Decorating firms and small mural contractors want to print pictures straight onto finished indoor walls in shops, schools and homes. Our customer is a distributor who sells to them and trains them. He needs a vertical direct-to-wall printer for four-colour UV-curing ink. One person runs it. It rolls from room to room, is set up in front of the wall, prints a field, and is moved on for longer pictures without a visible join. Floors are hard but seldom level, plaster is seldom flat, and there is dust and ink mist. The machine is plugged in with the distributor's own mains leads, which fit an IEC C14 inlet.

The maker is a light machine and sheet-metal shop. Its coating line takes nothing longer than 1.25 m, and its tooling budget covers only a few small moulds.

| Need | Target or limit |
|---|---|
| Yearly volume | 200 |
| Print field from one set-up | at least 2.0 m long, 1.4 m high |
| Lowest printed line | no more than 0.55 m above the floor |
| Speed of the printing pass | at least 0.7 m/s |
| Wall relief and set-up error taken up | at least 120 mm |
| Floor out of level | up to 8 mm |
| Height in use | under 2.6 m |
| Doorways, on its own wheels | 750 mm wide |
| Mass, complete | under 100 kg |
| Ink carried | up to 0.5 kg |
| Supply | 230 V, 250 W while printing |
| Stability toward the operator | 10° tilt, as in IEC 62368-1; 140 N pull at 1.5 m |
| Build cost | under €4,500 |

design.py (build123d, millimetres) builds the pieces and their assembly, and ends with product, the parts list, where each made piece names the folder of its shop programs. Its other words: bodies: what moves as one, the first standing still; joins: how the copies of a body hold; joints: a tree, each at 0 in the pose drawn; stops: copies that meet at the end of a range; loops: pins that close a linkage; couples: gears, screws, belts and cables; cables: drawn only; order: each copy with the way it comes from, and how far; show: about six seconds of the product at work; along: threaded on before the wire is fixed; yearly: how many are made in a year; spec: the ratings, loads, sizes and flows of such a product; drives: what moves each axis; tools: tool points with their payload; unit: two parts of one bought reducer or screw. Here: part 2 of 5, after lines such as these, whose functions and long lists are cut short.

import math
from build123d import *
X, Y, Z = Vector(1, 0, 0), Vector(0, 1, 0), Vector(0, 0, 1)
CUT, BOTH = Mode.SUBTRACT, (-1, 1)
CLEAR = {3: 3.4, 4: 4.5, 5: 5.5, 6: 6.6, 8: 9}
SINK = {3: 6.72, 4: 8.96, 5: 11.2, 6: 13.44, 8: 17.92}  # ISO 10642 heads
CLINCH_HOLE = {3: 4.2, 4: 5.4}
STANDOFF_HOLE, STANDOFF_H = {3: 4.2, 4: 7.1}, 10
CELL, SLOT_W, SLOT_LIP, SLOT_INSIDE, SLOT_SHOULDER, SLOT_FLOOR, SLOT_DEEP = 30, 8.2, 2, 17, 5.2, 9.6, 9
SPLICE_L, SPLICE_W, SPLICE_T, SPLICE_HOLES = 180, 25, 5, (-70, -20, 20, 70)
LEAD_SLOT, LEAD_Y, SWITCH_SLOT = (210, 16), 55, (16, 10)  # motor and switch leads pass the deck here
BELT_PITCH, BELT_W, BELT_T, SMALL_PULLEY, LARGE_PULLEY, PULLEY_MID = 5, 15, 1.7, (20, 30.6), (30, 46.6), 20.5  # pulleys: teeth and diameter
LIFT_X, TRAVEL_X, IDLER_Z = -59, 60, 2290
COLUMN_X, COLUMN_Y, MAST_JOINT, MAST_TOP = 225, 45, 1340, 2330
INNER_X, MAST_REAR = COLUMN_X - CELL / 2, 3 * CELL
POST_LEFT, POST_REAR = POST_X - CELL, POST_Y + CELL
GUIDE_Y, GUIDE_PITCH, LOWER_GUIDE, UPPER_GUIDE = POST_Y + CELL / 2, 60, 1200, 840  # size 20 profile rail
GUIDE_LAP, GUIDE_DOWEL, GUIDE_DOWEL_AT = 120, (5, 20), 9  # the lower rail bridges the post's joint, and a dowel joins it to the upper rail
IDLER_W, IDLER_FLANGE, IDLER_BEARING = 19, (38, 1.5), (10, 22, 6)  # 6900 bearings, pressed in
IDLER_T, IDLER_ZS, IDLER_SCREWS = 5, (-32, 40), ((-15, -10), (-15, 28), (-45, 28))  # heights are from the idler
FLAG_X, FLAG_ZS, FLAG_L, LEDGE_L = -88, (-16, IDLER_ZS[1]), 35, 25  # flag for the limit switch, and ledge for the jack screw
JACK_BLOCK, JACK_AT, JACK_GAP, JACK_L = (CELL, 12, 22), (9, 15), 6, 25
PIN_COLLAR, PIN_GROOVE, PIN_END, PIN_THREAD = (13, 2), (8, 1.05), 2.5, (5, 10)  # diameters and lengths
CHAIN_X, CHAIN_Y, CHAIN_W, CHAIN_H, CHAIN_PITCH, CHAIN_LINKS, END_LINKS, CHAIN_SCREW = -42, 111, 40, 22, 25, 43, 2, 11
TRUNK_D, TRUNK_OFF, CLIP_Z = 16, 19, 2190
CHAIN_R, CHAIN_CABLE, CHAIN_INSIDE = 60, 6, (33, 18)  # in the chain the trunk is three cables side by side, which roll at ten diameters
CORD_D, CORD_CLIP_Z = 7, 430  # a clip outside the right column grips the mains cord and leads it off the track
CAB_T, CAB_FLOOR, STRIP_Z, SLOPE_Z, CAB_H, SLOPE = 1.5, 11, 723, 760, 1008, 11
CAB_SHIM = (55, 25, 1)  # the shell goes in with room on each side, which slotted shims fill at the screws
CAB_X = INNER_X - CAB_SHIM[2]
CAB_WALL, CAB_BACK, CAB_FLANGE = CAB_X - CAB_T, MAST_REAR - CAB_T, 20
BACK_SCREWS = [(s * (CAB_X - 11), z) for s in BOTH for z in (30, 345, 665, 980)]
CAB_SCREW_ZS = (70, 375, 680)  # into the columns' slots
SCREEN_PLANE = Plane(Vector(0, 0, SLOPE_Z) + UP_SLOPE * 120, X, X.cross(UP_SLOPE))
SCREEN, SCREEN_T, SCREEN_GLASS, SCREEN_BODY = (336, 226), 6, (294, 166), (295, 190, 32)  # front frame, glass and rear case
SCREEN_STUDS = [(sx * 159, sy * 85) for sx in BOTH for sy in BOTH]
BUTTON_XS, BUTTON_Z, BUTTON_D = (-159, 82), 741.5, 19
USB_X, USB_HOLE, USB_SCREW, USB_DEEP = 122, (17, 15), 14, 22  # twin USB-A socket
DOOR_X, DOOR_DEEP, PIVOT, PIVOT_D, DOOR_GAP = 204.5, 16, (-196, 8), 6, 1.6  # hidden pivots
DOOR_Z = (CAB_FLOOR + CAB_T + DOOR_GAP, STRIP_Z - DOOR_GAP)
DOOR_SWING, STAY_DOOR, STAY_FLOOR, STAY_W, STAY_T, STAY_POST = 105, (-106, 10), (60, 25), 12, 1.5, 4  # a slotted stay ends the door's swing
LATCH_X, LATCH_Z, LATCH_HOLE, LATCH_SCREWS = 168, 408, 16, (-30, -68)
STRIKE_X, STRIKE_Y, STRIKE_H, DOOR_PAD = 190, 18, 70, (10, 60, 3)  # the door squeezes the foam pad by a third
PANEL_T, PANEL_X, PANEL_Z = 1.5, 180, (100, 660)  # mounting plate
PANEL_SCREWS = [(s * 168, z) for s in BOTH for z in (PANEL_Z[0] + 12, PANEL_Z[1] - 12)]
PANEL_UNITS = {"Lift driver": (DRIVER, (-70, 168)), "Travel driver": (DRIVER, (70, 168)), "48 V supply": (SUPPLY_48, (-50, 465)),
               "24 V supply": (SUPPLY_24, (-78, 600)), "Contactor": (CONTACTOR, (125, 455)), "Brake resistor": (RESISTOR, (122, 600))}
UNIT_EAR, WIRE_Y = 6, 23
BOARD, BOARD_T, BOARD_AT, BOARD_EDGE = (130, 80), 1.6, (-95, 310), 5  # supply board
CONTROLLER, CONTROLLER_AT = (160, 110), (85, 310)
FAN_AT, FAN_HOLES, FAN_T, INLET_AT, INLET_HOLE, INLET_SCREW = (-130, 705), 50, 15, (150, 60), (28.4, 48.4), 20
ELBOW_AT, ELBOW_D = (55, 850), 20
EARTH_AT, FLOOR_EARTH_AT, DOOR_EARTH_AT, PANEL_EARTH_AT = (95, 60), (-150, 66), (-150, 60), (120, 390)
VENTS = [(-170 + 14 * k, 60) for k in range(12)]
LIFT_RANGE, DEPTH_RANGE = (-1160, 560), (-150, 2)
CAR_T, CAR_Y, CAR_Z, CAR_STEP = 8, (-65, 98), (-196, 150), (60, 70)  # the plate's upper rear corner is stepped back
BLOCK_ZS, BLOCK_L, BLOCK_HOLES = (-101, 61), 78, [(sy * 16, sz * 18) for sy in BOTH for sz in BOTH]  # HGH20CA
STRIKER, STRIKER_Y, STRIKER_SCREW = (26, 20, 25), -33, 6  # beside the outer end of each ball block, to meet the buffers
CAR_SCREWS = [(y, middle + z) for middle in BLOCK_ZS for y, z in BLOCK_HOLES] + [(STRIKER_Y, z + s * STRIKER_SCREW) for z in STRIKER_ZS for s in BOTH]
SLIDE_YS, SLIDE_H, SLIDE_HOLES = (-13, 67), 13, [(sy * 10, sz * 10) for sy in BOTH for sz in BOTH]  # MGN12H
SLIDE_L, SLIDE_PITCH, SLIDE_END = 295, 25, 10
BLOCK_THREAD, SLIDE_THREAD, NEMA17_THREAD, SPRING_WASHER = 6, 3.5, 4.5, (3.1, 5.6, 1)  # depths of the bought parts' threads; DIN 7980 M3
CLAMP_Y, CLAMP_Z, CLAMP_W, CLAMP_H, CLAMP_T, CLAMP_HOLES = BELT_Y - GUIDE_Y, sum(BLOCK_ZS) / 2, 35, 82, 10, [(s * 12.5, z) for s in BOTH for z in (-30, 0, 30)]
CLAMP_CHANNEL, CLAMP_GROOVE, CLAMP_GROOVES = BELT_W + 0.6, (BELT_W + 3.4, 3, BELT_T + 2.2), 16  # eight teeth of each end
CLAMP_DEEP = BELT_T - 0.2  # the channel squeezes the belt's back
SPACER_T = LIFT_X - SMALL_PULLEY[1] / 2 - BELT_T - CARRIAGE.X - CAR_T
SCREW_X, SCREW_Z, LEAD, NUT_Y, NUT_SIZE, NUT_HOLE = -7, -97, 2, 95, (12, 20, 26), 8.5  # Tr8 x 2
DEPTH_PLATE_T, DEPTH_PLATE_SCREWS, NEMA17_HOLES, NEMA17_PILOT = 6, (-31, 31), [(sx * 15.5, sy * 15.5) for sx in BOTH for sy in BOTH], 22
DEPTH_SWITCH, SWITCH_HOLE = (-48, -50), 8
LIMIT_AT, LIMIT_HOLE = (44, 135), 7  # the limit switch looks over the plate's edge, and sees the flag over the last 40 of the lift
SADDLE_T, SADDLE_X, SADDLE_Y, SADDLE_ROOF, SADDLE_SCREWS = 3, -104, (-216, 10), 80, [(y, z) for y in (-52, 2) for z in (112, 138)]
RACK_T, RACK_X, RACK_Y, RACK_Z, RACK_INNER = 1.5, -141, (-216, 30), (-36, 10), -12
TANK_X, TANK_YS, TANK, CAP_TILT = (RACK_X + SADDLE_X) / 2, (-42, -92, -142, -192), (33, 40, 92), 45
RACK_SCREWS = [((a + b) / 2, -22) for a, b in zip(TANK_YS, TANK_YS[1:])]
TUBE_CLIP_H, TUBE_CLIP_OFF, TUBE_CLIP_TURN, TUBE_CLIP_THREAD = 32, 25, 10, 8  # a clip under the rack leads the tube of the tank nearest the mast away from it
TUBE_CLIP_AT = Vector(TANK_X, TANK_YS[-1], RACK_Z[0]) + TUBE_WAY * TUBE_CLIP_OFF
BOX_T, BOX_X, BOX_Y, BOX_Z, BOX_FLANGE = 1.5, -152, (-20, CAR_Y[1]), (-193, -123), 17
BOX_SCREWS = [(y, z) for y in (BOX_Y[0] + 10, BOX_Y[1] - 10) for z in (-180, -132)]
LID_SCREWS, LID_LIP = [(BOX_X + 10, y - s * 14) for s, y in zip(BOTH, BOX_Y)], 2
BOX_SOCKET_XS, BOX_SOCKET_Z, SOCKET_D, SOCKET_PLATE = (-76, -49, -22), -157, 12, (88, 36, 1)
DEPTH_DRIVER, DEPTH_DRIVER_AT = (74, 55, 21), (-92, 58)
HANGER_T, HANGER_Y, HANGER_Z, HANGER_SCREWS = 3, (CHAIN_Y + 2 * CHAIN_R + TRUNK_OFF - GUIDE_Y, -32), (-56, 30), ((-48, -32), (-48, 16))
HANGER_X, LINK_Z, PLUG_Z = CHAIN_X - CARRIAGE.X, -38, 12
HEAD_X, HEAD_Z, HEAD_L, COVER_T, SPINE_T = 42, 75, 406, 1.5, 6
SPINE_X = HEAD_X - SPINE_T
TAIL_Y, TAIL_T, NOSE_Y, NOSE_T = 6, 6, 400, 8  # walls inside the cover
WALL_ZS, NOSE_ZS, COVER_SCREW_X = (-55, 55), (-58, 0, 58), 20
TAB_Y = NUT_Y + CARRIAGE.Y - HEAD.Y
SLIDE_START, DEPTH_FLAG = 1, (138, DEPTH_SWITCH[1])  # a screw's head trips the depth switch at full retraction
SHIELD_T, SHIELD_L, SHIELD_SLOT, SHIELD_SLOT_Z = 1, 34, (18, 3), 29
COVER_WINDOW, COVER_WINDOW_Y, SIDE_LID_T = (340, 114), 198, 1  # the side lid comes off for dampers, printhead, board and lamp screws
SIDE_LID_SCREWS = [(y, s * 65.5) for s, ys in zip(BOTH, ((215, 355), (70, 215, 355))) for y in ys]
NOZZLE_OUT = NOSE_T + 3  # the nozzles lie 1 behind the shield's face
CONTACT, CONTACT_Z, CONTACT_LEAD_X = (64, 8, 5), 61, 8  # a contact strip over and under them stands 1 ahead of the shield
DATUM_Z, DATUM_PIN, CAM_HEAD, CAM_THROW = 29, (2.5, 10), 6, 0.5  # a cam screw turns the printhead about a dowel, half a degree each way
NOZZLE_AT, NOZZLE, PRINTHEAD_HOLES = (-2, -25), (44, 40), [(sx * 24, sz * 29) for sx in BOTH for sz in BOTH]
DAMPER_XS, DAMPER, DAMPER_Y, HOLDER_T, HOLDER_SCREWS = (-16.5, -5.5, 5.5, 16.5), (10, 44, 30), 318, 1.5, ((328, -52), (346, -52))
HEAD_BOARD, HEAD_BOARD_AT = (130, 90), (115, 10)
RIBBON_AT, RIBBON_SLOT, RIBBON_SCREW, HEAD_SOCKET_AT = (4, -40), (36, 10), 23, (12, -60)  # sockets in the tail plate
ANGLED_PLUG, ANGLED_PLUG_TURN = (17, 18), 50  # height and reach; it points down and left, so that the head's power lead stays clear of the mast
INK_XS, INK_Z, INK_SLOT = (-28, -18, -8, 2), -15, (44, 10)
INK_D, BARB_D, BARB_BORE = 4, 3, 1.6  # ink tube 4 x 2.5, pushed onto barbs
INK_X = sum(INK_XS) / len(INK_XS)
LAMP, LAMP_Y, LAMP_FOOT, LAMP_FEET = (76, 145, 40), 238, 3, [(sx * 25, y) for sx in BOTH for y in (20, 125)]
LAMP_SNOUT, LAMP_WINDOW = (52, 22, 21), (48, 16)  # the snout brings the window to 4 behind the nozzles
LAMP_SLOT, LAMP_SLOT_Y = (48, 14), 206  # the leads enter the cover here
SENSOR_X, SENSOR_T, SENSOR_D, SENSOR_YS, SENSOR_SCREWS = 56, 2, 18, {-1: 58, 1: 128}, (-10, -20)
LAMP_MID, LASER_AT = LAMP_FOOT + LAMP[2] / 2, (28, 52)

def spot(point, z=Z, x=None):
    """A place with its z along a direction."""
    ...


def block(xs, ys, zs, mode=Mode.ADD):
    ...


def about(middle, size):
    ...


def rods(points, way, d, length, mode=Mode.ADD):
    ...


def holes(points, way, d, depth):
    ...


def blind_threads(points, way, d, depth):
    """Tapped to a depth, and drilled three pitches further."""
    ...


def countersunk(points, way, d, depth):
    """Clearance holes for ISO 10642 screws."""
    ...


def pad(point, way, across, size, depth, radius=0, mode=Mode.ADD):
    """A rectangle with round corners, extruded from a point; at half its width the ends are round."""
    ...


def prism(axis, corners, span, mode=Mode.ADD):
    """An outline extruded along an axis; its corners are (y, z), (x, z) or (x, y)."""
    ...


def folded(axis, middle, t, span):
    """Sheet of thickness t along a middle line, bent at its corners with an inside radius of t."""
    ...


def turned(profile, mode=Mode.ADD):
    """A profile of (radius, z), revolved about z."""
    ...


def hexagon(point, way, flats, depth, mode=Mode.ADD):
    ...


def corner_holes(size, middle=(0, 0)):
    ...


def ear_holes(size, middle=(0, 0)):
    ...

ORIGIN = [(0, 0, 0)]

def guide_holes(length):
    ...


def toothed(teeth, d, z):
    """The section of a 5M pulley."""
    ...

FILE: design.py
# ---------------------------------------------------------------- guide post

def guide_section(play=0):
    half = [(10, 0), (10, 5), (7.5, 7.5), (7.5, 10), (10, 12.5), (10, 15.5), (8, 17.5)]
    return [(y + play, z + play * (z > 15)) for y, z in half] + [(-y - play, z + play * (z > 15)) for y, z in half[::-1]]


def guide_rail(length):
    with BuildPart() as p:
        prism(X, guide_section(), (0, length))
        holes([(x, 0, 0) for x in guide_holes(length)], Z, 6, 9)
        holes([(x, 0, 9) for x in guide_holes(length)], Z, 9.5, 9)
        holes([(0, 0, GUIDE_DOWEL_AT)], X, GUIDE_DOWEL[0], GUIDE_DOWEL[1] / 2 + 1)
    return p.part


def make_lower_lift_rail():
    return guide_rail(LOWER_GUIDE)


def make_upper_lift_rail():
    return guide_rail(UPPER_GUIDE)


def make_lift_block():
    with BuildPart() as p:
        block(about(0, 50.5), about(0, 44), (4.6, 30))
        block(about(0, BLOCK_L), about(0, 42), (4.6, 29))
        prism(X, guide_section(0.02), about(0, BLOCK_L), CUT)
        holes([(z, y, 30) for y, z in BLOCK_HOLES], -Z, 5, BLOCK_THREAD)
    return p.part


def make_idler_bracket():
    """It slides in the post's slots to tension the belt; its origin is on the post's rear face, level with the idler."""
    t, (low, high) = IDLER_T, IDLER_ZS
    with BuildPart() as p:
        prism(Y, [(-CELL - 2, low + 2 * t + 1), (0, low + 2 * t + 1), (0, high), (POST_LEFT, high), (POST_LEFT, FLAG_ZS[0]), (-CELL - 2, FLAG_ZS[0], 2)], (0, t))
        folded(Z, [(LIFT_X, t / 2), (FLAG_X + t / 2, t / 2), (FLAG_X + t / 2, FLAG_L)], t, FLAG_ZS)
        folded(X, [(t / 2, 0), (t / 2, low + t / 2), (LEDGE_L, low + t / 2)], t, (-CELL, 0))
        holes([(x, 0, z) for x, z in IDLER_SCREWS], Y, CLEAR[6], t)
        countersunk([(LIFT_X, 0, 0)], Y, 5, t)
    return p.part


def make_jack_block():
    """Its screw lifts the idler bracket"""
    w, high, deep = JACK_BLOCK
    with BuildPart() as p:
        block(about(0, w), (0, deep), about(0, high))
        holes(ORIGIN, Y, CLEAR[6], deep)
        holes([(*JACK_AT, -high / 2)], Z, 5, high)
    return p.part


def make_idler():
    (flange, t), seat, deep, w = IDLER_FLANGE, IDLER_BEARING[1], IDLER_BEARING[2], IDLER_W / 2
    with BuildPart() as p:
        extrude(toothed(*SMALL_PULLEY, -w), IDLER_W, Z)
        for s in BOTH:
            rods([(0, 0, s * w)], -s * Z, flange, t)
            holes([(0, 0, s * w)], -s * Z, seat - 0.01, deep)
        holes([(0, 0, -w)], Z, seat - 2, IDLER_W)
    return p.part


def make_idler_pin():
    """Its origin is on the face that bears on the bracket"""
    r, (collar, shoulder) = IDLER_BEARING[0] / 2 - 0.01, PIN_COLLAR
    groove = shoulder + IDLER_W + 0.1
    end = groove + PIN_GROOVE[1] + PIN_END
    with BuildPart() as p:
        turned([(0, 0), (collar / 2, 0), (collar / 2, shoulder), (r, shoulder), (r, groove),
                (PIN_GROOVE[0] / 2, groove), (PIN_GROOVE[0] / 2, end - PIN_END), (r, end - PIN_END), (r, end - 0.5), (r - 0.5, end), (0, end)])
        blind_threads(ORIGIN, Z, *PIN_THREAD)
    return p.part


def ring(inside, outside, t):
    with BuildPart() as p:
        turned([(inside / 2, 0), (outside / 2, 0), (outside / 2, t), (inside / 2, t)])
    return p.part


def make_e_clip():
    with BuildPart() as p:
        turned([(4, 0), (8, 0), (8, 1), (4, 1)])
        block((0, 8), about(0, 6.5), (0, 1), CUT)
    return p.part


def chain_links(count, y=0, top=0):
    """Links that hang down from a point."""
    span = (top - count * CHAIN_PITCH, top)
    block(about(0, CHAIN_W - 2), about(y, CHAIN_H - 2), span)
    with Locations(*[(0, y, top - (k + 0.5) * CHAIN_PITCH) for k in range(count)]):
        Box(CHAIN_W, CHAIN_H, CHAIN_PITCH - 1)
    block(about(0, CHAIN_INSIDE[0]), about(y, CHAIN_INSIDE[1]), span, CUT)


def make_drag_chain():
    """The run that always hangs straight, with its top bracket; the links that roll are drawn as two bands beside their cables"""
    back = MAST_REAR - CHAIN_Y
    with BuildPart() as p:
        chain_links(CHAIN_LINKS)
        block(about(0, CHAIN_W), (back, back + 5), (-20, CHAIN_PITCH + 14))
        block(about(0, CHAIN_W), (back, -CHAIN_H / 2), (-20, -1))
        holes([(s * CHAIN_SCREW, back, CHAIN_PITCH) for s in BOTH], Y, CLEAR[6], 5)
    return p.part


def make_chain_end():
    with BuildPart() as p:
        block(about(0, CHAIN_W), (-TRUNK_OFF - CHAIN_H / 2, 0), (-18, 18))
        block(about(0, CHAIN_INSIDE[0]), about(-TRUNK_OFF, CHAIN_INSIDE[1]), (-18, 18), CUT)
        chain_links(END_LINKS, -TRUNK_OFF, -18)
        holes([(s * CHAIN_SCREW, 0, 0) for s in BOTH], -Y, 4, 10)
    return p.part


def make_trunk_splitter():
    """Clipped into the chain's first link: the trunk comes in above, and its three cables leave below"""
    with BuildPart() as p:
        pad((0, 0, 0), -Z, X, CHAIN_INSIDE, CHAIN_PITCH, 2)
    return p.part


def make_trunk_plug():
    with BuildPart() as p:
        block(about(0, CHAIN_W), (-32, 0), (-12, 18))
        rods([(0, -TRUNK_OFF, -12)], -Z, 24, 14)
        holes([(s * CHAIN_SCREW, 0, 0) for s in BOTH], -Y, 4, 10)
    return p.part


def make_cable_clip():
    out = CHAIN_Y - MAST_REAR
    with BuildPart() as p:
        block((-8, 22), (-8, 8), (0, 5))
        block((10, 22), (-8, 8), (0, out))
        rods([(10, 0, out)], X, TRUNK_D + 5, 12)
        holes([(10, 0, out)], X, TRUNK_D + 0.5, 12)
        holes(ORIGIN, Z, CLEAR[6], 5)
    return p.part


def make_cord_clip():
    with BuildPart() as p:
        block((-8, 14), (-7, 7), (0, 3))
        rods([(14, -7, CORD_D / 2 + 2)], Y, CORD_D + 3, 14)
        holes([(14, -7, CORD_D / 2 + 2)], Y, CORD_D - 0.5, 14)
        holes(ORIGIN, Z, CLEAR[6], 3)
    return p.part


# ---------------------------------------------------------------- cabinet

SLOPE_Y = (CAB_H - SLOPE_Z) * math.tan(math.radians(SLOPE))
FAN_SCREWS = [(FAN_AT[0] + sx * FAN_HOLES / 2, FAN_AT[1] + sz * FAN_HOLES / 2) for sx in BOTH for sz in BOTH]
INLET_SCREWS = [(INLET_AT[0] + s * INLET_SCREW, INLET_AT[1]) for s in BOTH]


def cabinet_side(s):
    t = CAB_T
    side, flange = s * (CAB_X - t / 2), CAB_BACK - t / 2
    with BuildPart() as p:
        folded(Z, [(side, 0), (side, flange), (s * (CAB_X - CAB_FLANGE), flange)], t, (0, CAB_H))
        prism(X, [(0, SLOPE_Z), (SLOPE_Y, CAB_H), (0, CAB_H)], about(side, t), CUT)
        holes([(s * CAB_X, COLUMN_Y, z) for z in CAB_SCREW_ZS], -s * X, CLEAR[6], t)
        holes([(x, CAB_BACK, z) for x, z in BACK_SCREWS if s * x > 0], -Y, CLINCH_HOLE[4], t)
    return p.part


def make_left_cabinet_side():
    return cabinet_side(-1)


def make_right_cabinet_side():
    return cabinet_side(1)


def make_cabinet_floor():
    t = CAB_T
    floor, rear = CAB_FLOOR + t / 2, CAB_BACK - 2.5 * t
    with BuildPart() as p:
        folded(X, [(t / 2, 0), (t / 2, floor), (rear, floor), (rear, 0)], t, about(0, 2 * CAB_WALL))
        pad((0, LEAD_Y, CAB_FLOOR), Z, X, LEAD_SLOT, t, LEAD_SLOT[1] / 2, CUT)
        holes([(*PIVOT, CAB_FLOOR), (*STAY_FLOOR, CAB_FLOOR)], Z, CLINCH_HOLE[4], t)
        holes([(*FLOOR_EARTH_AT, CAB_FLOOR)], Z, 4, t)
    return p.part


def make_cabinet_back():
    """Carries the mounting plate, mains inlet, fan and trunk"""
    t = CAB_T
    with BuildPart() as p:
        pad((0, CAB_BACK, CAB_H / 2), Y, X, (2 * CAB_X - 1, CAB_H - 1), t, 2)
        for points, d in ((PANEL_SCREWS, STANDOFF_HOLE[4]), (FAN_SCREWS + BACK_SCREWS, CLEAR[4]), (INLET_SCREWS, CLINCH_HOLE[3]), ([ELBOW_AT], ELBOW_D + 0.4), ([EARTH_AT], 4)):
            holes([(x, CAB_BACK, z) for x, z in points], Y, d, t)
        pad((INLET_AT[0], CAB_BACK, INLET_AT[1]), Y, X, INLET_HOLE, t, 2, CUT)
        for x, z in VENTS + [(FAN_AT[0] + 8 * k, FAN_AT[1]) for k in range(-2, 3)]:
            pad((x, CAB_BACK, z), Y, Z, (44, 5), t, 2.5, CUT)
    return p.part


def make_bezel():
    """Button strip, slope and top from one sheet."""
    t = CAB_T
    with BuildPart() as p:
        knee, crest = SLOPE_Z - t / 2 * math.tan(math.radians(SLOPE / 2)), CAB_H - t / 2
        folded(X, [(22, STRIP_Z + t / 2), (t / 2, STRIP_Z + t / 2), (t / 2, knee), (t / 2 + (crest - knee) * math.tan(math.radians(SLOPE)), crest), (CAB_BACK, crest)],
               t, about(0, 2 * CAB_WALL))
        for s in BOTH:
            block((s * CAB_WALL, s * (CAB_X - CAB_FLANGE)), (CAB_BACK - 2 * t, CAB_BACK), (CAB_H - t, CAB_H), CUT)
        pad(SCREEN_PLANE.origin, -SCREEN_PLANE.z_dir, X, (SCREEN_BODY[0] + 1, SCREEN_BODY[1] + 1), t, 2, CUT)
        holes([SCREEN_PLANE.from_local_coords(stud) for stud in SCREEN_STUDS], -SCREEN_PLANE.z_dir, CLEAR[4], t)
        holes([(x, 0, BUTTON_Z) for x in BUTTON_XS], Y, BUTTON_D + 0.2, t)
        pad((USB_X, 0, BUTTON_Z), Y, X, USB_HOLE, t, 1, CUT)
        holes([(USB_X + s * USB_SCREW, 0, BUTTON_Z) for s in BOTH], Y, CLEAR[3], t)
        holes([(*PIVOT, STRIP_Z)], Z, CLINCH_HOLE[4], t)
    return p.part


def make_door():
    t, (low, high) = CAB_T, DOOR_Z
    side = DOOR_X - t / 2
    with BuildPart() as p:
        folded(Z, [(-side, DOOR_DEEP), (-side, t / 2), (side, t / 2), (side, DOOR_DEEP)], t, (low + 2 * t, high - 2 * t))
        folded(X, [(DOOR_DEEP, low + t / 2), (t / 2, low + t / 2), (t / 2, high - t / 2), (DOOR_DEEP, high - t / 2)], t, about(0, 2 * DOOR_X - 4 * t))
        holes([(*PIVOT, low)], Z, PIVOT_D + 0.2, high - low)
        holes([(*STAY_DOOR, low)], Z, STANDOFF_HOLE[3], t)
        holes([(LATCH_X, 0, LATCH_Z)], Y, LATCH_HOLE + 0.4, t)
        holes([(LATCH_X, 0, LATCH_Z + z) for z in LATCH_SCREWS], Y, CLEAR[4], t)
        holes([(DOOR_EARTH_AT[0], 0, DOOR_EARTH_AT[1])], Y, 4, t)
    return p.part


def make_door_strike():
    """The door shuts on its foam pad, and the latch turns behind it"""
    t = CAB_T
    with BuildPart() as p:
        folded(Z, [(STRIKE_X - CAB_WALL, t / 2), (-t / 2, t / 2), (-t / 2, 18)], t, about(0, STRIKE_H))
    return p.part


def make_door_stay():
    """Its origin is on the door's pin; its slot runs on a shoulder screw in the cabinet's floor"""
    arm, pin = Vector(STAY_DOOR) - Vector(PIVOT), Vector(STAY_FLOOR) - Vector(PIVOT)
    start, end = (pin - arm).length - PIVOT_D, (pin - arm.rotate(Axis.Z, -DOOR_SWING)).length + PIVOT_D / 2
    with BuildPart() as p:
        pad((end / 2, 0, 0), Z, X, (end + STAY_W, STAY_W), STAY_T, STAY_W / 2)
        pad(((start + end) / 2, 0, 0), Z, X, (end - start, PIVOT_D + 0.3), STAY_T, (PIVOT_D + 0.3) / 2, CUT)
        holes(ORIGIN, Z, STANDOFF_HOLE[3] + 0.2, STAY_T)
    return p.part


def make_cabinet_shim():
    length, w, t = CAB_SHIM
    with BuildPart() as p:
        pad(((length - w) / 2, 0, 0), Z, X, (length, w), t, 2)
        pad((-w / 2, 0, 0), Z, X, (w + 7, 7), t, 3.5, CUT)
    return p.part


def make_usb_socket():
    """Its origin is on the inside of the bezel."""
    with BuildPart() as p:
        pad((0, 0, 0), -Z, X, (2 * USB_SCREW + 9, 18), USB_DEEP, 3)
        pad((0, 0, 0), Z, X, (USB_HOLE[0] - 0.6, USB_HOLE[1] - 0.6), CAB_T, 1)
        for s in BOTH:
            pad((s * 4, 0, CAB_T), -Z, X, (5.1, 12.5), 9, mode=CUT)
        holes([(s * USB_SCREW, 0, 0) for s in BOTH], -Z, 3, 8)
    return p.part


def make_door_pad():
    with BuildPart() as p:
        pad((0, 0, 0), Z, X, DOOR_PAD[:2], DOOR_PAD[2])
    return p.part


def make_mounting_plate():
    with BuildPart() as p:
        pad((0, 0, sum(PANEL_Z) / 2), Y, X, (2 * PANEL_X, PANEL_Z[1] - PANEL_Z[0]), PANEL_T, 5)
        ears = [hole for size, middle in PANEL_UNITS.values() for hole in ear_holes(size, middle)]
        posts = corner_holes(BOARD, BOARD_AT) + corner_holes(CONTROLLER, CONTROLLER_AT)
        for points, d in ((PANEL_SCREWS, CLEAR[4]), (ears, CLINCH_HOLE[3]), (posts, STANDOFF_HOLE[3]), ([PANEL_EARTH_AT], 4)):
            holes([(x, 0, z) for x, z in points], Y, d, PANEL_T)
    return p.part


def make_supply_board():
    with BuildPart() as p:
        pad((0, 0, 0), Z, X, BOARD, BOARD_T, 2)
        holes([(x, y, 0) for x, y in corner_holes(BOARD)], Z, 3.2, BOARD_T)
    return p.part


def cased_unit(size):
    """A cased supply or driver with two ears, fins, and a terminal strip along its lower edge."""
    w, h, deep = size
    with BuildPart() as p:
        block(about(0, w + 4 * UNIT_EAR), about(0, h / 2), (0, 2))
        block(about(0, w), (14 - h / 2, h / 2), (0, deep))
        block(about(0, w - 6), (-h / 2, 14 - h / 2), (0, 16))
        for x in range(-w // 2 + 12, w // 2 - 8, 12):
            block(about(x, 4), (22 - h / 2, h / 2 - 8), (deep - 2, deep), CUT)
        holes([(x, y, 0) for x, y in ear_holes(size)], Z, CLEAR[3], 2)
    return p.part


def make_print_controller():
    w, h = CONTROLLER
    with BuildPart() as p:
        pad((0, 0, 0), Z, X, CONTROLLER, BOARD_T, 2)
        holes([(x, y, 0) for x, y in corner_holes(CONTROLLER)], Z, 3.2, BOARD_T)
        for s in BOTH:
            block(about(0, w - 26), about(s * (h / 2 - 8), 10), (BOARD_T, 10))
        block((-16, 16), (-16, 16), (BOARD_T, 12))
        rods([(x, 20, BOARD_T) for x in (-55, -42, 45)], Z, 10, 12)
    return p.part


def make_panel_computer():
    with BuildPart() as p:
        pad((0, 0, 0), Z, X, SCREEN, SCREEN_T, 12)
        chamfer(p.faces().sort_by(Axis.Z)[-1].edges(), 1.5)
        pad((0, 0, 0), -Z, X, SCREEN_BODY[:2], SCREEN_BODY[2], 4)
        pad((0, 0, SCREEN_T), -Z, X, (SCREEN_GLASS[0] + 2.4, SCREEN_GLASS[1] + 2.4), 2, mode=CUT)
        rods([(x, y, 0) for x, y in SCREEN_STUDS], -Z, 4, 7)
    return p.part


def make_touch_screen():
    with BuildPart() as p:
        pad((0, 0, SCREEN_T), -Z, X, SCREEN_GLASS, 2)
    return p.part


def make_push_button():
    with BuildPart() as p:
        turned([(0, 3), (7.5, 3), (7.5, 1.5), (8.2, 1.5), (8.2, 3), (10.5, 3), (12.5, 1), (12.5, 0), (BUTTON_D / 2, 0), (BUTTON_D / 2, -12), (8, -12), (8, -26), (0, -26)])
    return p.part


def make_latch_body():
    with BuildPart() as p:
        pad((0, -33, 0), Z, Y, (96, 26), 6, 6)
        rods(ORIGIN, -Z, LATCH_HOLE, 14)
        holes([(0, 0, 6)], -Z, 8.06, 20)
        holes([(0, z, 0) for z in LATCH_SCREWS], Z, 4, 5.5)
    return p.part


def make_latch_handle():
    """Handle and spindle."""
    cam = STRIKE_Y + CAB_T
    with BuildPart() as p:
        pad((0, -31, 6.1), Z, Y, (80, 15), 7, 4)
        rods([(0, -63, 13.1)], Z, 9, 1)
        rods([(0, 0, 6.1)], -Z, 8, 6.1 + cam)
        rods([(0, 0, -14.1)], -Z, 13, cam - 14.1)
        pad((0, 0, -cam), -Z, X, (6, 6), 2.4)
        holes([(0, 0, -cam - 2.4)], Z, 4, 10)
    return p.part


def make_latch_cam():
    """Its ramps draw the door in against the pad."""
    with BuildPart() as p:
        pad((12, 0, 0), -Z, X, (42, 16), 2.5, 8)
        pad((0, 0, 0), -Z, X, (6.05, 6.05), 2.5, mode=CUT)
        for s in BOTH:
            prism(X, [(s * 3, 0), (s * 8, 0), (s * 8, -1.5)], (12, 33), CUT)
    return p.part


def make_pivot_screw():
    shoulder = 5
    with BuildPart() as p:
        turned([(0, shoulder + 3), (4.2, shoulder + 3), (4.2, shoulder), (PIVOT_D / 2, shoulder), (PIVOT_D / 2, 0), (2, 0), (2, -5), (0, -5)])
        hexagon((0, 0, shoulder + 3), -Z, 2.5, 2, CUT)
    return p.part


def make_fan():
    with BuildPart() as p:
        pad((0, 0, 0), Z, X, (60, 60), FAN_T, 4)
        holes(ORIGIN, Z, 57, FAN_T)
        rods(ORIGIN, Z, 26, 14)
        with Locations((0, 0, 7)), PolarLocations(20, 7):
            Box(18, 13, 1.2, rotation=(35, 0, 0))
        holes([(x - FAN_AT[0], z - FAN_AT[1], 0) for x, z in FAN_SCREWS], Z, 4.3, FAN_T)
    return p.part


def make_mains_inlet():
    with BuildPart() as p:
        pad((0, 0, 0), Z, X, (50, 56), 3, 5)
        pad((0, 0, 0), -Z, X, (28, 48), 34, 2)
        prism(Z, [(-12, -21), (12, -21), (12, -10), (7, -5), (-7, -5), (-12, -10)], (-14, 3), CUT)
        block((-9, 9), (8, 20), (3, 6))
        holes([(s * INLET_SCREW, 0, 0) for s in BOTH], Z, CLEAR[3], 3)
    return p.part


def make_trunk_elbow():
    out = CHAIN_Y - MAST_REAR
    with BuildPart() as p:
        rods([(0, 0, -9)], Z, ELBOW_D, 9)
        rods(ORIGIN, Z, 27, out + 11)
        rods([(0, 0, out)], Y, 24, 36)
    return p.part


def grommet(size, t):
    """For a slot with round ends in sheet of thickness t."""
    with BuildPart() as p:
        for more, z, high in ((3, -1.2, 1.2), (0, 0, t), (3, t, 1.2)):
            pad((0, 0, z), Z, X, (size[0] + more, size[1] + more), high, (size[1] + more) / 2)
        pad((0, 0, -1.2), Z, X, (size[0] - 4, size[1] - 4), t + 2.4, (size[1] - 4) / 2, CUT)
    return p.part


# ---------------------------------------------------------------- carriage

def make_carriage_plate():
    (front, rear), (low, high), (step_y, step_z) = CAR_Y, CAR_Z, CAR_STEP
    with BuildPart() as p:
        prism(X, [(front, low, 3), (rear, low, 3), (rear, step_z, 6), (step_y, step_z + 30, 10), (step_y, high, 3), (front, high, 3)], (0, CAR_T))
        blocks = [(0, y, z) for y, z in CAR_SCREWS]
        holes(blocks, X, CLEAR[5], CAR_T)
        holes(blocks, X, 9.5, 5.2)
        holes([(0, middle + y, z) for middle in SLIDE_YS for y, z in SLIDE_HOLES], X, CLEAR[3], CAR_T)
        fours = [(CLAMP_Y + y, CLAMP_Z + z) for y, z in CLAMP_HOLES] + SADDLE_SCREWS + BOX_SCREWS + list(HANGER_SCREWS) + [(LIMIT_AT[0] + s * LIMIT_HOLE, LIMIT_AT[1]) for s in BOTH]
        holes([(0, y, z) for y, z in fours], X, 4, CAR_T)
        holes([(0, DEPTH_SWITCH[0] + s * SWITCH_HOLE, DEPTH_SWITCH[1]) for s in BOTH], X, 3, CAR_T)
        blind_threads([(CAR_T / 2, front, SCREW_Z + z) for z in DEPTH_PLATE_SCREWS], Y, 4, 12)
    return p.part


def make_striker():
    with BuildPart() as p:
        pad((0, 0, 0), Z, X, STRIKER[:2], STRIKER[2])
        blind_threads([(s * STRIKER_SCREW, 0, 0) for s in BOTH], Z, 5, 11)
    return p.part


def make_belt_spacer():
    with BuildPart() as p:
        pad((0, 0, 0), Z, X, (CLAMP_W, CLAMP_H), SPACER_T)
        holes([(y, z, 0) for y, z in CLAMP_HOLES], Z, CLEAR[4], SPACER_T)
    return p.part

def make_belt_clamp():
    """Both ends of the belt lie in its channel, their teeth in its grooves"""
    with BuildPart() as p:
        pad((0, 0, 0), Z, X, (CLAMP_W, CLAMP_H), CLAMP_T)
        block(about(0, CLAMP_CHANNEL), about(0, CLAMP_H), (0, CLAMP_DEEP), CUT)
        with BuildSketch(), GridLocations(0, BELT_PITCH, 1, CLAMP_GROOVES):
            SlotOverall(*CLAMP_GROOVE[:2])
        extrude(amount=CLAMP_GROOVE[2], mode=CUT)
        holes([(y, z, 0) for y, z in CLAMP_HOLES], Z, CLEAR[4], CLAMP_T)
    return p.part


def slide_section(play=0):
    half = [(6, 0), (6, 4), (5, 5), (5, 6), (6, 7), (6, 8)]
    return [(y + play, z + play * (z > 7)) for y, z in half] + [(-y - play, z + play * (z > 7)) for y, z in half[::-1]]


SLIDE_SCREWS = range(SLIDE_END, SLIDE_L, SLIDE_PITCH)


def make_depth_rail():
    with BuildPart() as p:
        prism(X, slide_section(), (0, SLIDE_L))
        holes([(x, 0, 0) for x in SLIDE_SCREWS], Z, 3.5, 3.5)
        holes([(x, 0, 3.5) for x in SLIDE_SCREWS], Z, 6, 4.5)
    return p.part


def make_depth_block():
    with BuildPart() as p:
        block(about(0, 45), about(0, 27), (3, SLIDE_H))
        prism(X, slide_section(0.02), about(0, 45), CUT)
        holes([(y, z, SLIDE_H) for y, z in SLIDE_HOLES], -Z, 3, SLIDE_THREAD)
    return p.part


def make_depth_motor_plate():
    """Its origin is on the screw's axis, on the motor's face"""
    edge, (low, high) = CAR_T / 2 - SCREW_X, DEPTH_PLATE_SCREWS
    with BuildPart() as p:
        prism(Y, [(-21, -21, 2), (edge - 8, -21, 4), (edge - 8, low - 7, 3), (21, low - 7, 3), (21, high + 7, 3), (edge - 8, high + 7, 3), (edge - 8, 21, 4), (-21, 21, 2)], (0, DEPTH_PLATE_T))
        holes(ORIGIN, Y, NEMA17_PILOT, DEPTH_PLATE_T)
        countersunk([(x, DEPTH_PLATE_T, z) for x, z in NEMA17_HOLES], -Y, 3, DEPTH_PLATE_T)
        holes([(edge, 0, z) for z in DEPTH_PLATE_SCREWS], Y, CLEAR[4], DEPTH_PLATE_T)
    return p.part


def make_depth_motor():
    with BuildPart() as p:
        pad((0, 0, 0), -Z, X, (42, 42), 40, 5)
        rods(ORIGIN, Z, NEMA17_PILOT - 0.03, 2)
        holes([(0, 0, 2)], -Z, 8.06, 40)
        holes([(0, 0, -7.95)], -Z, 22.5, 24.1)
        holes([(x, y, 0) for x, y in NEMA17_HOLES], -Z, 3, NEMA17_THREAD)
    return p.part


SCREW_START = CAR_Y[0] - DEPTH_PLATE_T
COLLAR_Y = NUT_Y + NUT_SIZE[1] / 2 + DEPTH_RANGE[1]
SCREW_L = COLLAR_Y + 10 - SCREW_START


def make_lead_screw():
    with BuildPart() as p:
        rods([(0, 0, -37)], Z, 8, 37 + SCREW_L)
        rods([(0, 0, -32)], Z, 22, 24)
    return p.part


def make_lead_nut():
    with BuildPart() as p:
        Box(*NUT_SIZE)
        holes([(0, -NUT_SIZE[1] / 2, 0)], Y, 8, NUT_SIZE[1])
        holes([(-NUT_SIZE[0] / 2, 0, s * NUT_HOLE) for s in BOTH], X, 4, NUT_SIZE[0])
    return p.part


def make_stop_collar():
    with BuildPart() as p:
        turned([(4, 0), (7, 0), (7, 8), (4, 8)])
        holes([(0, 0, 4)], X, 3, 7)
    return p.part


def switch_case(size, d, apart):
    with BuildPart() as p:
        block(*size)
        holes([(s * apart, 0, 0) for s in BOTH], Z, CLEAR[d], 6)
        holes([(s * apart, 0, 6) for s in BOTH], Z, 2 * d, size[2][1] - 6)
    return p.part


def make_home_switch():
    return switch_case(((-15, 15), (-8, 8), (0, 10)), 3, SWITCH_HOLE)


def make_limit_switch():
    return switch_case(((-14, 14), (-14, 30), (0, 28)), 4, LIMIT_HOLE)


def make_tank_saddle():
    """Carries the ink rack over the sliding head."""
    t, roof = SADDLE_T, SADDLE_ROOF + SADDLE_T / 2
    with BuildPart() as p:
        folded(Y, [(SADDLE_X + t / 2, RACK_Z[0]), (SADDLE_X + t / 2, roof), (-t / 2, roof), (-t / 2, CAR_Z[1])], t, SADDLE_Y)
        prism(X, [(SADDLE_Y[0], roof + 22), (CAR_Y[0], CAR_Z[1]), (SADDLE_Y[0], CAR_Z[1])], (-t, 0), CUT)
        holes([(-t, y, z) for y, z in SADDLE_SCREWS], X, CLEAR[4], t)
        countersunk([(SADDLE_X + t, y, z) for y, z in RACK_SCREWS], -X, 3, t)
    return p.part


def tray(t, xs, ys, zs, right=None):
    """A floor with four walls; the left and right walls close the corners."""
    (x0, x1), (y0, y1), floor = (xs[0] + t / 2, xs[1] - t / 2), (ys[0] + t / 2, ys[1] - t / 2), zs[0] + t / 2
    folded(Y, [(x0, zs[1]), (x0, floor), (x1, floor), (x1, right or zs[1])], t, (ys[0] + 2 * t, ys[1] - 2 * t))
    folded(X, [(y0, zs[1]), (y0, floor), (y1, floor), (y1, zs[1])], t, (xs[0] + 2 * t, xs[1] - 2 * t))
    block(about(x0, t), ys, (zs[0] + 2 * t + 0.5, zs[1]))
    block(about(x1, t), ys, (zs[0] + 2 * t + 0.5, right or zs[1]))


def make_ink_rack():
    with BuildPart() as p:
        tray(RACK_T, (RACK_X, SADDLE_X), RACK_Y, RACK_Z, RACK_INNER)
        fillet(p.edges().filter_by(Axis.X).sort_by_distance((RACK_X, RACK_Y[0], RACK_Z[1]))[0], 10)
        holes([(TANK_X, y, RACK_Z[0]) for y in TANK_YS], Z, CLEAR[8], RACK_T)
        holes([TUBE_CLIP_AT], Z, CLEAR[3], RACK_T)
        holes([(SADDLE_X, y, z) for y, z in RACK_SCREWS], -X, CLINCH_HOLE[3], RACK_T)
    return p.part


def make_tube_clip():
    with BuildPart() as p:
        rods(ORIGIN, Z, 7, TUBE_CLIP_H)
        rods([(-4, 0, TUBE_CLIP_H)], X, INK_D + 4, 8)
        holes([(-4, 0, TUBE_CLIP_H)], X, INK_D - 0.2, 8)
        holes(ORIGIN, Z, 3, TUBE_CLIP_THREAD)
    return p.part


CAP_WAY = Vector(-math.sin(math.radians(CAP_TILT)), 0, math.cos(math.radians(CAP_TILT)))
NECK = Vector(4, 0, TANK[2] + 12)


def make_ink_tank():
    w, deep, high = TANK
    with BuildPart() as p:
        pad((0, 0, 0), Z, X, (w, deep), high, 4)
        chamfer(p.faces().filter_by(Axis.Z).edges(), 2)
        rods([(NECK.X, 0, high)], Z, 22, 12)
        rods([NECK - CAP_WAY * 3], CAP_WAY, 30, 14)
        rods([NECK + CAP_WAY * 11], CAP_WAY, 26, 5)
        rods(ORIGIN, -Z, 8, 8)
        rods(ORIGIN, -Z, BARB_D, 16)
        pad((0, 0, 3), Z, X, (w - 3, deep - 3), high - 6, 2.5, CUT)
        holes([(0, 0, 3)], -Z, BARB_BORE, 19)
        holes([(NECK.X, 0, high - 3)], Z, 16, 17)
        holes([NECK], CAP_WAY, 20, 16)
    return p.part


def make_tank_cap():
    with BuildPart() as p:
        turned([(13, 0), (17, 0), (17, 7, 2), (0.6, 7), (0.6, 5), (13, 5)])
    return p.part


def make_junction_box():
    """It hangs on flanges of its front and rear walls; the carriage plate closes its right side."""
    t, (front, rear), (low, high) = BOX_T, BOX_Y, BOX_Z
    floor, left, above = low + t / 2, BOX_X + t / 2, (low + 2 * t + 0.5, high)
    with BuildPart() as p:
        folded(Y, [(BOX_X + BOX_FLANGE, high - t / 2), (left, high - t / 2), (left, floor), (-0.5, floor)], t, (front + 2 * t, rear - 2 * t))
        folded(X, [(front + t / 2, high), (front + t / 2, floor), (rear - t / 2, floor), (rear - t / 2, high)], t, (BOX_X + 2 * t, -2 * t - 0.5))
        block(about(left, t), BOX_Y, (above[0], high - 2 * t - 0.5))
        for s, y in zip(BOTH, BOX_Y):
            folded(Z, [(-BOX_FLANGE, y - s * t / 2), (-t / 2, y - s * t / 2), (-t / 2, y - s * BOX_FLANGE)], t, above)
        holes([(0, y, z) for y, z in BOX_SCREWS], -X, CLEAR[4], t)
        holes([(x, BOX_Y[0], BOX_SOCKET_Z) for x in BOX_SOCKET_XS], Y, SOCKET_D + 0.2, t)
        holes([(x, y, high) for x, y in LID_SCREWS], -Z, CLINCH_HOLE[3], t)
        holes([(x, y, BOX_Z[0]) for x, y in ear_holes(DEPTH_DRIVER, DEPTH_DRIVER_AT)], Z, CLEAR[3], t)
    return p.part


def make_junction_lid():
    """It lies on the box's rim, and is drawn out sideways by its lip."""
    left, right = BOX_X - LID_LIP, -0.5
    with BuildPart() as p:
        pad(((left + right) / 2, sum(BOX_Y) / 2, BOX_Z[1]), Z, X, (right - left, BOX_Y[1] - BOX_Y[0]), BOX_T, 2)
        holes([(x, y, BOX_Z[1]) for x, y in LID_SCREWS], Z, CLEAR[3], BOX_T)
    return p.part


def make_socket_plate():
    with BuildPart() as p:
        pad((0, 0, 0), Z, X, SOCKET_PLATE[:2], SOCKET_PLATE[2], 4)
        holes([(x - BOX_SOCKET_XS[1], 0, 0) for x in BOX_SOCKET_XS], Z, SOCKET_D + 0.4, SOCKET_PLATE[2])
    return p.part


def make_chain_hanger():
    t = HANGER_T
    leg, front = CAR_T + t / 2, HANGER_Y[0] + t / 2
    with BuildPart() as p:
        folded(Z, [(leg, HANGER_Y[1]), (leg, front), (HANGER_X + CHAIN_W / 2, front)], t, HANGER_Z)
        holes([(CAR_T, y, z) for y, z in HANGER_SCREWS], X, CLEAR[4], t)
        holes([(HANGER_X + s * CHAIN_SCREW, HANGER_Y[0], z) for s in BOTH for z in (LINK_Z, PLUG_Z)], Y, CLEAR[4], t)
    return p.part


SOCKET_PROFILE = [(0, -11), (SOCKET_D / 2, -11), (SOCKET_D / 2, 0), (8, 0), (8, 2), (6, 2), (6, 5), (7.5, 5), (7.5, 12), (6, 12)]  # GX12 socket, with the plug's coupling ring


def make_round_connector():
    with BuildPart() as p:
        turned(SOCKET_PROFILE + [(5, 22), (0, 22)])
    return p.part


def make_angled_connector():
    high, reach = ANGLED_PLUG
    with BuildPart() as p:
        turned(SOCKET_PROFILE + [(6, high + 6, 1), (0, high + 6)])
        rods([(0, 0, high)], X, 9, reach)
    return p.part


# ---------------------------------------------------------------- head

def make_head_spine():
    """The head's right wall: it carries the depth rail and the lead nut on its tab, and backs the shield's free edge."""
    tab, low, end = about(TAB_Y, NUT_SIZE[1] - 2), SCREW_Z - NUT_SIZE[2] / 2, HEAD_L + SHIELD_T
    with BuildPart() as p:
        prism(X, [(0, -HEAD_Z), (tab[0], -HEAD_Z, 2), (tab[0], low, 3), (tab[1], low, 3), (tab[1], -HEAD_Z, 2), (end, -HEAD_Z), (end, HEAD_Z), (0, HEAD_Z)], (0, SPINE_T))
        threes = [(SLIDE_START + y, 0) for y in SLIDE_SCREWS] + corner_holes(HEAD_BOARD, HEAD_BOARD_AT) + [*HOLDER_SCREWS, DEPTH_FLAG]
        holes([(0, y, z) for y, z in threes], X, 3, SPINE_T)
        holes([(0, TAB_Y, SCREW_Z + s * NUT_HOLE) for s in BOTH], X, CLEAR[4], SPINE_T)
        countersunk([(SPINE_T, y, z) for y in (TAIL_Y, NOSE_Y) for z in WALL_ZS], -X, 3, SPINE_T)
    return p.part


def head_wall(t, side_zs):
    """A wall across the head, tapped in its edges for the spine and the cover."""
    left, high = COVER_T - HEAD_X, HEAD_Z - COVER_T
    prism(Y, [(left, -high, 4), (SPINE_X, -high), (SPINE_X, high), (left, high, 4)], about(0, t))
    blind_threads([(SPINE_X, 0, z) for z in WALL_ZS], -X, 3, 7.5)
    blind_threads([(left, 0, z) for z in side_zs], X, 3, 7.5)
    for s in BOTH:
        blind_threads([(-COVER_SCREW_X, 0, s * high)], -s * Z, 3, 7.5)


def make_nose_plate():
    x, z = NOZZLE_AT
    with BuildPart() as p:
        head_wall(NOSE_T, NOSE_ZS)
        pad((x, -NOSE_T / 2, z), Y, X, (NOZZLE[0] + 1, NOZZLE[1] + 1), NOSE_T, 4, CUT)
        holes([(x + dx, -NOSE_T / 2, z + dz) for dx, dz in PRINTHEAD_HOLES + [(0, -DATUM_Z)]], Y, 3, NOSE_T)
        holes([(x, -NOSE_T / 2, z + DATUM_Z)], Y, DATUM_PIN[0], NOSE_T)
        holes([(CONTACT_LEAD_X, -NOSE_T / 2, s * CONTACT_Z) for s in BOTH], Y, CLEAR[5], NOSE_T)
    return p.part


def make_tail_plate():
    (x, z), face = RIBBON_AT, -TAIL_T / 2
    with BuildPart() as p:
        head_wall(TAIL_T, WALL_ZS[:1])
        pad((x, face, z), Y, X, (RIBBON_SLOT[0] + 0.4, RIBBON_SLOT[1] + 0.4), TAIL_T, 3.5, CUT)
        holes([(x + s * RIBBON_SCREW, face, z) for s in BOTH], Y, 3, TAIL_T)
        holes([(HEAD_SOCKET_AT[0], face, HEAD_SOCKET_AT[1])], Y, SOCKET_D + 0.2, TAIL_T)
        pad((INK_X, face, INK_Z), Y, X, INK_SLOT, TAIL_T, INK_SLOT[1] / 2, CUT)
    return p.part


def make_head_cover():
    t = COVER_T
    left, high = t / 2 - HEAD_X, HEAD_Z - t / 2
    with BuildPart() as p:
        folded(Y, [(SPINE_X - 0.2, -high), (left, -high), (left, high), (SPINE_X - 0.2, high)], t, (0, HEAD_L))
        holes([(-HEAD_X, TAIL_Y, WALL_ZS[0])] + [(-HEAD_X, NOSE_Y, z) for z in NOSE_ZS], X, CLEAR[3], t)
        pad((-HEAD_X, COVER_WINDOW_Y, 0), X, Y, COVER_WINDOW, t, 6, CUT)
        holes([(-HEAD_X, y, z) for y, z in SIDE_LID_SCREWS], X, CLINCH_HOLE[3], t)
        through = [(-COVER_SCREW_X, TAIL_Y), (-COVER_SCREW_X, NOSE_Y)] + [(x, LAMP_Y + y) for x, y in LAMP_FEET]
        holes([(x, y, -HEAD_Z) for x, y in through], Z, CLEAR[3], 2 * HEAD_Z)
        pad((0, LAMP_SLOT_Y, -HEAD_Z), Z, X, LAMP_SLOT, 2 * HEAD_Z, LAMP_SLOT[1] / 2, CUT)
    return p.part


def make_head_lid():
    """With the head run out all its screws are clear of the saddle, and it is drawn out toward the wall."""
    t, length = SIDE_LID_T, HEAD_L - SHIELD_L + 1.5
    with BuildPart() as p:
        pad((-HEAD_X, length / 2, 0), -X, Y, (length, 2 * HEAD_Z - 4 * COVER_T), t, 2)
        holes([(-HEAD_X, y, z) for y, z in SIDE_LID_SCREWS + [(TAIL_Y, WALL_ZS[0])]], -X, CLEAR[3], t)
    return p.part


def make_nose_shield():
    """Guards the nozzles and keeps ink mist off the nose plate; its origin is at the cover's end."""
    t = SHIELD_T
    with BuildPart() as p:
        folded(Z, [(-HEAD_X - t / 2, 2 * t - SHIELD_L), (-HEAD_X - t / 2, 1.5 * t), (HEAD_X, 1.5 * t)], t, about(0, 2 * HEAD_Z - 6))
        holes([(-HEAD_X, NOSE_Y - HEAD_L, z) for z in NOSE_ZS], -X, CLEAR[3], t)
        pad((NOZZLE_AT[0], t, NOZZLE_AT[1]), Y, X, (NOZZLE[0] + 3, NOZZLE[1] + 3), t, 5, CUT)
        for s in BOTH:
            pad((NOZZLE_AT[0], t, s * CONTACT_Z), Y, X, (CONTACT[0] + 2, CONTACT[1] + 2), t, 2, CUT)
            pad((-HEAD_X, NOSE_Y - HEAD_L, s * SHIELD_SLOT_Z), -X, Z, SHIELD_SLOT, t, SHIELD_SLOT[1] / 2, CUT)
    return p.part


def make_printhead():
    """Its origin is on the flange that bears on the nose plate."""
    with BuildPart() as p:
        pad((0, 0, 0), -Y, X, (56, 68), 4, 3)
        pad((0, 0, 0), Y, X, NOZZLE, NOZZLE_OUT, 4.5)
        pad((0, -4, 0), -Y, X, (46, 46), 30, 3)
        rods([(x, -34, 0) for x in DAMPER_XS], -Y, 3, 6)
        holes([(x, 0, z) for x, z in PRINTHEAD_HOLES], -Y, 3 + 2 * CAM_THROW + 0.1, 4)
        holes([(0, 0, DATUM_Z)], -Y, DATUM_PIN[0] + 0.02, 4)
        pad((0, 0, -DATUM_Z - 4), -Y, Z, (16, CAM_HEAD + 0.02), 4, mode=CUT)
        for z in (-9, -3, 3, 9):
            block((-17, 17), (NOZZLE_OUT - 0.3, NOZZLE_OUT), about(z, 2), CUT)
    return p.part


def make_cam_screw():
    with BuildPart() as p:
        rods(ORIGIN, -Z, 3, 6)
        rods([(CAM_THROW, 0, 0)], Z, CAM_HEAD, 4)
        hexagon((CAM_THROW, 0, 4), -Z, 2.5, 2, CUT)
    return p.part


def make_contact_strip():
    with BuildPart() as p:
        pad((0, 0, 0), Z, X, CONTACT[:2], CONTACT[2], 2)
        chamfer(p.faces().sort_by(Axis.Z)[-1].edges(), 1)
    return p.part


def make_damper():
    w, length, high = DAMPER
    with BuildPart() as p:
        pad((-w / 2, length / 2, 0), X, Y, (length, high), w, 5)
        holes([(0, length, 0)], -Y, 3, 7)
        rods(ORIGIN, -Y, BARB_D, 8)
        holes([(0, -8, 0)], Y, BARB_BORE, length + 8)
    return p.part


def make_damper_holder():
    """The dampers lie on its shelf, and its lip keeps them on their spigots"""
    t = HOLDER_T
    leg, shelf = SPINE_X - t / 2, NOZZLE_AT[1] - DAMPER[2] / 2 - t / 2
    with BuildPart() as p:
        folded(Y, [(leg, HOLDER_SCREWS[0][1] - 7), (leg, shelf), (-26, shelf)], t, (HOLDER_SCREWS[0][0] - 6 - DAMPER_Y, HOLDER_SCREWS[1][0] + 6 - DAMPER_Y))
        folded(X, [(-t, shelf + 10), (-t, shelf), (10, shelf)], t, about(NOZZLE_AT[0], 48))
        holes([(SPINE_X, y - DAMPER_Y, z) for y, z in HOLDER_SCREWS], -X, CLEAR[3], t)
    return p.part


def make_head_board():
    """With its four spacers."""
    w, h = HEAD_BOARD
    with BuildPart() as p:
        pad((0, 0, 9), Z, X, HEAD_BOARD, BOARD_T, 2)
        rods([(x, y, 0) for x, y in corner_holes(HEAD_BOARD)], Z, 6, 9)
        holes([(x, y, 0) for x, y in corner_holes(HEAD_BOARD)], Z, 3.2, 9 + BOARD_T)
        for s in BOTH:
            block(about(s * (w / 2 - 8), 10), about(0, h - 22), (9 + BOARD_T, 20))
        block((-20, 20), (-20, 20), (9 + BOARD_T, 22))
    return p.part


def make_ribbon_socket():
    with BuildPart() as p:
        pad((0, 0, 0), Z, X, (2 * RIBBON_SCREW + 8, 15), 2, 3)
        pad((0, 0, 2), Z, X, (38, 14), 8, 1)
        pad((0, 0, 0), -Z, X, RIBBON_SLOT, TAIL_T + 4, 3.5)
        holes([(s * RIBBON_SCREW, 0, 0) for s in BOTH], Z, CLEAR[3], 2)
    return p.part


LAMP_SIDE_HOLES = [(LAMP[0] / 2, leaf + y, LAMP_MID) for leaf in SENSOR_YS.values() for y in SENSOR_SCREWS]
LASER_HOLES = [(LASER_AT[0], LASER_AT[1] + y, LAMP_FOOT + LAMP[2]) for y in (-20, 20)]


def make_uv_lamp():
    """Case, snout with its window, air scoop and plug."""
    w, length, high = LAMP
    top = LAMP_FOOT + high
    with BuildPart() as p:
        pad((0, 0, LAMP_MID), Y, X, (w, high), length, 2)
        rods([(x, y, 0) for x, y in LAMP_FEET], Z, 9, LAMP_FOOT)
        prism(X, [(55, top), (55, top + 16), (62, top + 16), (100, top)], (-36, 18))
        prism(X, [(55, top), (55, top + 14.5), (62, top + 14.5), (96, top)], (-34.5, 16.5), CUT)
        pad((0, length, LAMP_MID), Y, X, LAMP_SNOUT[:2], LAMP_SNOUT[2], 2)
        pad((0, length + LAMP_SNOUT[2], LAMP_MID), -Y, X, LAMP_WINDOW, 1, 2, CUT)
        rods([(-15, 0, LAMP_MID)], -Y, 11, 12)
        holes([(x, y, 0) for x, y in LAMP_FEET], Z, 3, 8)
        holes(LAMP_SIDE_HOLES, -X, 3, 8)
        holes(LASER_HOLES, -Z, 3, 8)
    return p.part


def make_sensor_bracket():
    """Its origin is on the lamp's side, in the plane of the sensor's nut."""
    t, out = SENSOR_T, SENSOR_X - LAMP[0] / 2
    with BuildPart() as p:
        folded(Z, [(t / 2, SENSOR_SCREWS[1] - 5), (t / 2, t / 2), (out + 14, t / 2)], t, (-14, 14))
        holes([(out, 0, 0)], Y, SENSOR_D + 0.4, t)
        holes([(0, y, 0) for y in SENSOR_SCREWS], X, CLEAR[3], t)
    return p.part


def make_distance_sensor():
    with BuildPart() as p:
        turned([(0, 14), (8, 14), (SENSOR_D / 2, 13), (SENSOR_D / 2, -40), (7, -42), (7, -50), (0, -50)])
    return p.part


def make_cross_laser():
    with BuildPart() as p:
        block((-6, 6), (-24, 24), (0, 3))
        block((-4, 4), (-7, 7), (3, 8))
        rods([(0, -15, 13)], Y, 14, 30)
        holes([(0, 15, 13)], -Y, 7, 2)
        holes([(0, y, 0) for y in (-20, 20)], Z, CLEAR[3], 3)
    return p.part


# ---------------------------------------------------------------- standard fasteners

KEYS = {"ISO4762": {3: 2.5, 4: 3, 5: 4, 6: 5, 8: 6}, "ISO7380": {3: 2, 4: 2.5, 5: 3, 6: 4, 8: 5}}
CAP_HEAD, BUTTON_HEAD = {3: 5.5, 4: 7, 5: 8.5, 6: 10, 8: 13}, {3: 5.7, 4: 7.6, 5: 9.5, 6: 10.5, 8: 14}


def cap_screw(d, length):
    with BuildPart() as p:
        turned([(0, -length), (d / 2, -length), (d / 2, 0), (CAP_HEAD[d] / 2, 0), (CAP_HEAD[d] / 2, 0.9 * d), (0.45 * CAP_HEAD[d], d), (0, d)])
        hexagon((0, 0, d), -Z, KEYS["ISO4762"][d], 0.55 * d, CUT)
    return p.part


def button_screw(d, length):
    r, high = BUTTON_HEAD[d] / 2, 0.55 * d
    with BuildPart() as p:
        turned([(0, -length), (d / 2, -length), (d / 2, 0), (r, 0), (r, 0.15 * high), (0.8 * r, 0.6 * high), (0.45 * r, high), (0, high)])
        hexagon((0, 0, high), -Z, KEYS["ISO7380"][d], 0.6 * high, CUT)
    return p.part


def countersunk_screw(d, length):
    with BuildPart() as p:
        turned([(0, -length), (d / 2, -length), (d / 2, (d - SINK[d]) / 2), (SINK[d] / 2, 0), (0, 0)])
        hexagon((0, 0, 0), -Z, KEYS["ISO7380"][d], 0.45 * d, CUT)
    return p.part


def set_screw(d, length):
    with BuildPart() as p:
        turned([(0, -length), (0.38 * d, -length), (d / 2, 0.12 * d - length), (d / 2, 0), (0, 0)])
        hexagon((0, 0, 0), -Z, d / 2, 0.39 * length, CUT)
    return p.part


def nut(d, flats, high):
    with BuildPart() as p:
        hexagon((0, 0, 0), Z, flats, high)
        holes(ORIGIN, Z, d, high)
    return p.part


def clinch_nut(d, body, high):
    with BuildPart() as p:
        turned([(d / 2, -0.9), (CLINCH_HOLE[d] / 2, -0.9), (CLINCH_HOLE[d] / 2, 0), (body / 2, 0), (body / 2, high), (d / 2, high)])
    return p.part


def dowel(d, length):
    with BuildPart() as p:
        rods(ORIGIN, Z, d, length)
        chamfer(p.edges().filter_by(GeomType.CIRCLE), d / 10)
    return p.part


def make_earth_stud():
    with BuildPart() as p:
        turned([(0, 0), (2, 0), (2, 11.5), (1.5, 12), (0, 12)])
    return p.part


# ---------------------------------------------------------------- places, bodies and order of assembly

places, bodies, joins = {}, {"track": []}, []


def put(piece, where, body):
    """Places copies of a piece on a body, and gives their names."""
    names = []
    for place in where if isinstance(where, list) else [where]:
        places.setdefault(piece, []).append(place)
        names.append(f"{piece}-{len(places[piece])}")
    bodies.setdefault(body, []).extend(names)
    return names


def last(piece):
    return f"{piece}-{len(places[piece])}"


def step(copies, way=None, travel=40, *further):
    """The way out of its place: one straight move, and further ones where that doesn't lead into the open."""
    if further:
        return [{"put": copies, "path": [list(move) for move in (way * travel, *further)]}]
    return [{"put": copies, "from": list(way), "travel": travel} if way else {"put": copies}]


def fit(piece, where, body, *moves):
    return step(put(piece, where, body), *moves)


def joined(piece, where, body, how, to, way, travel=15, *further):
    steps = fit(piece, where, body, way, travel, *further)
    joins.extend([copy, to, how] for copy in steps[0]["put"])
    return steps


def screws(piece, points, way, body, travel=None, *further):
    """Screws whose heads lie toward way."""
    return fit(piece, [spot(p, way) for p in points], body, way, travel or int(piece.rpartition("x")[2]) + 2, *further)


def slot_nuts(points, out, along, body, travel):
    return fit("Slot nut", [spot(p, out, along) for p in points], body, along, travel)


def group(name, steps, way=None, travel=60, *further):
    return [{"group": name, "steps": steps}] + step(["@" + name], way, travel, *further)


def shifted(points, by):
    return [Vector(p) + by for p in points]


def splice_nut_bar(point, out, along, body):
    return fit("Splice nut bar", spot(Vector(point) - out * SLOT_LIP, -out, along), body, along, SPLICE_L + 20)


def splice_bar(point, out, along, body):
    return (fit("Splice bar", spot(point, out, along), body, out, 10)
            + screws("Cap screw M6x12", [Vector(point) + out * SPLICE_T + along * s for s in SPLICE_HOLES], out, body))
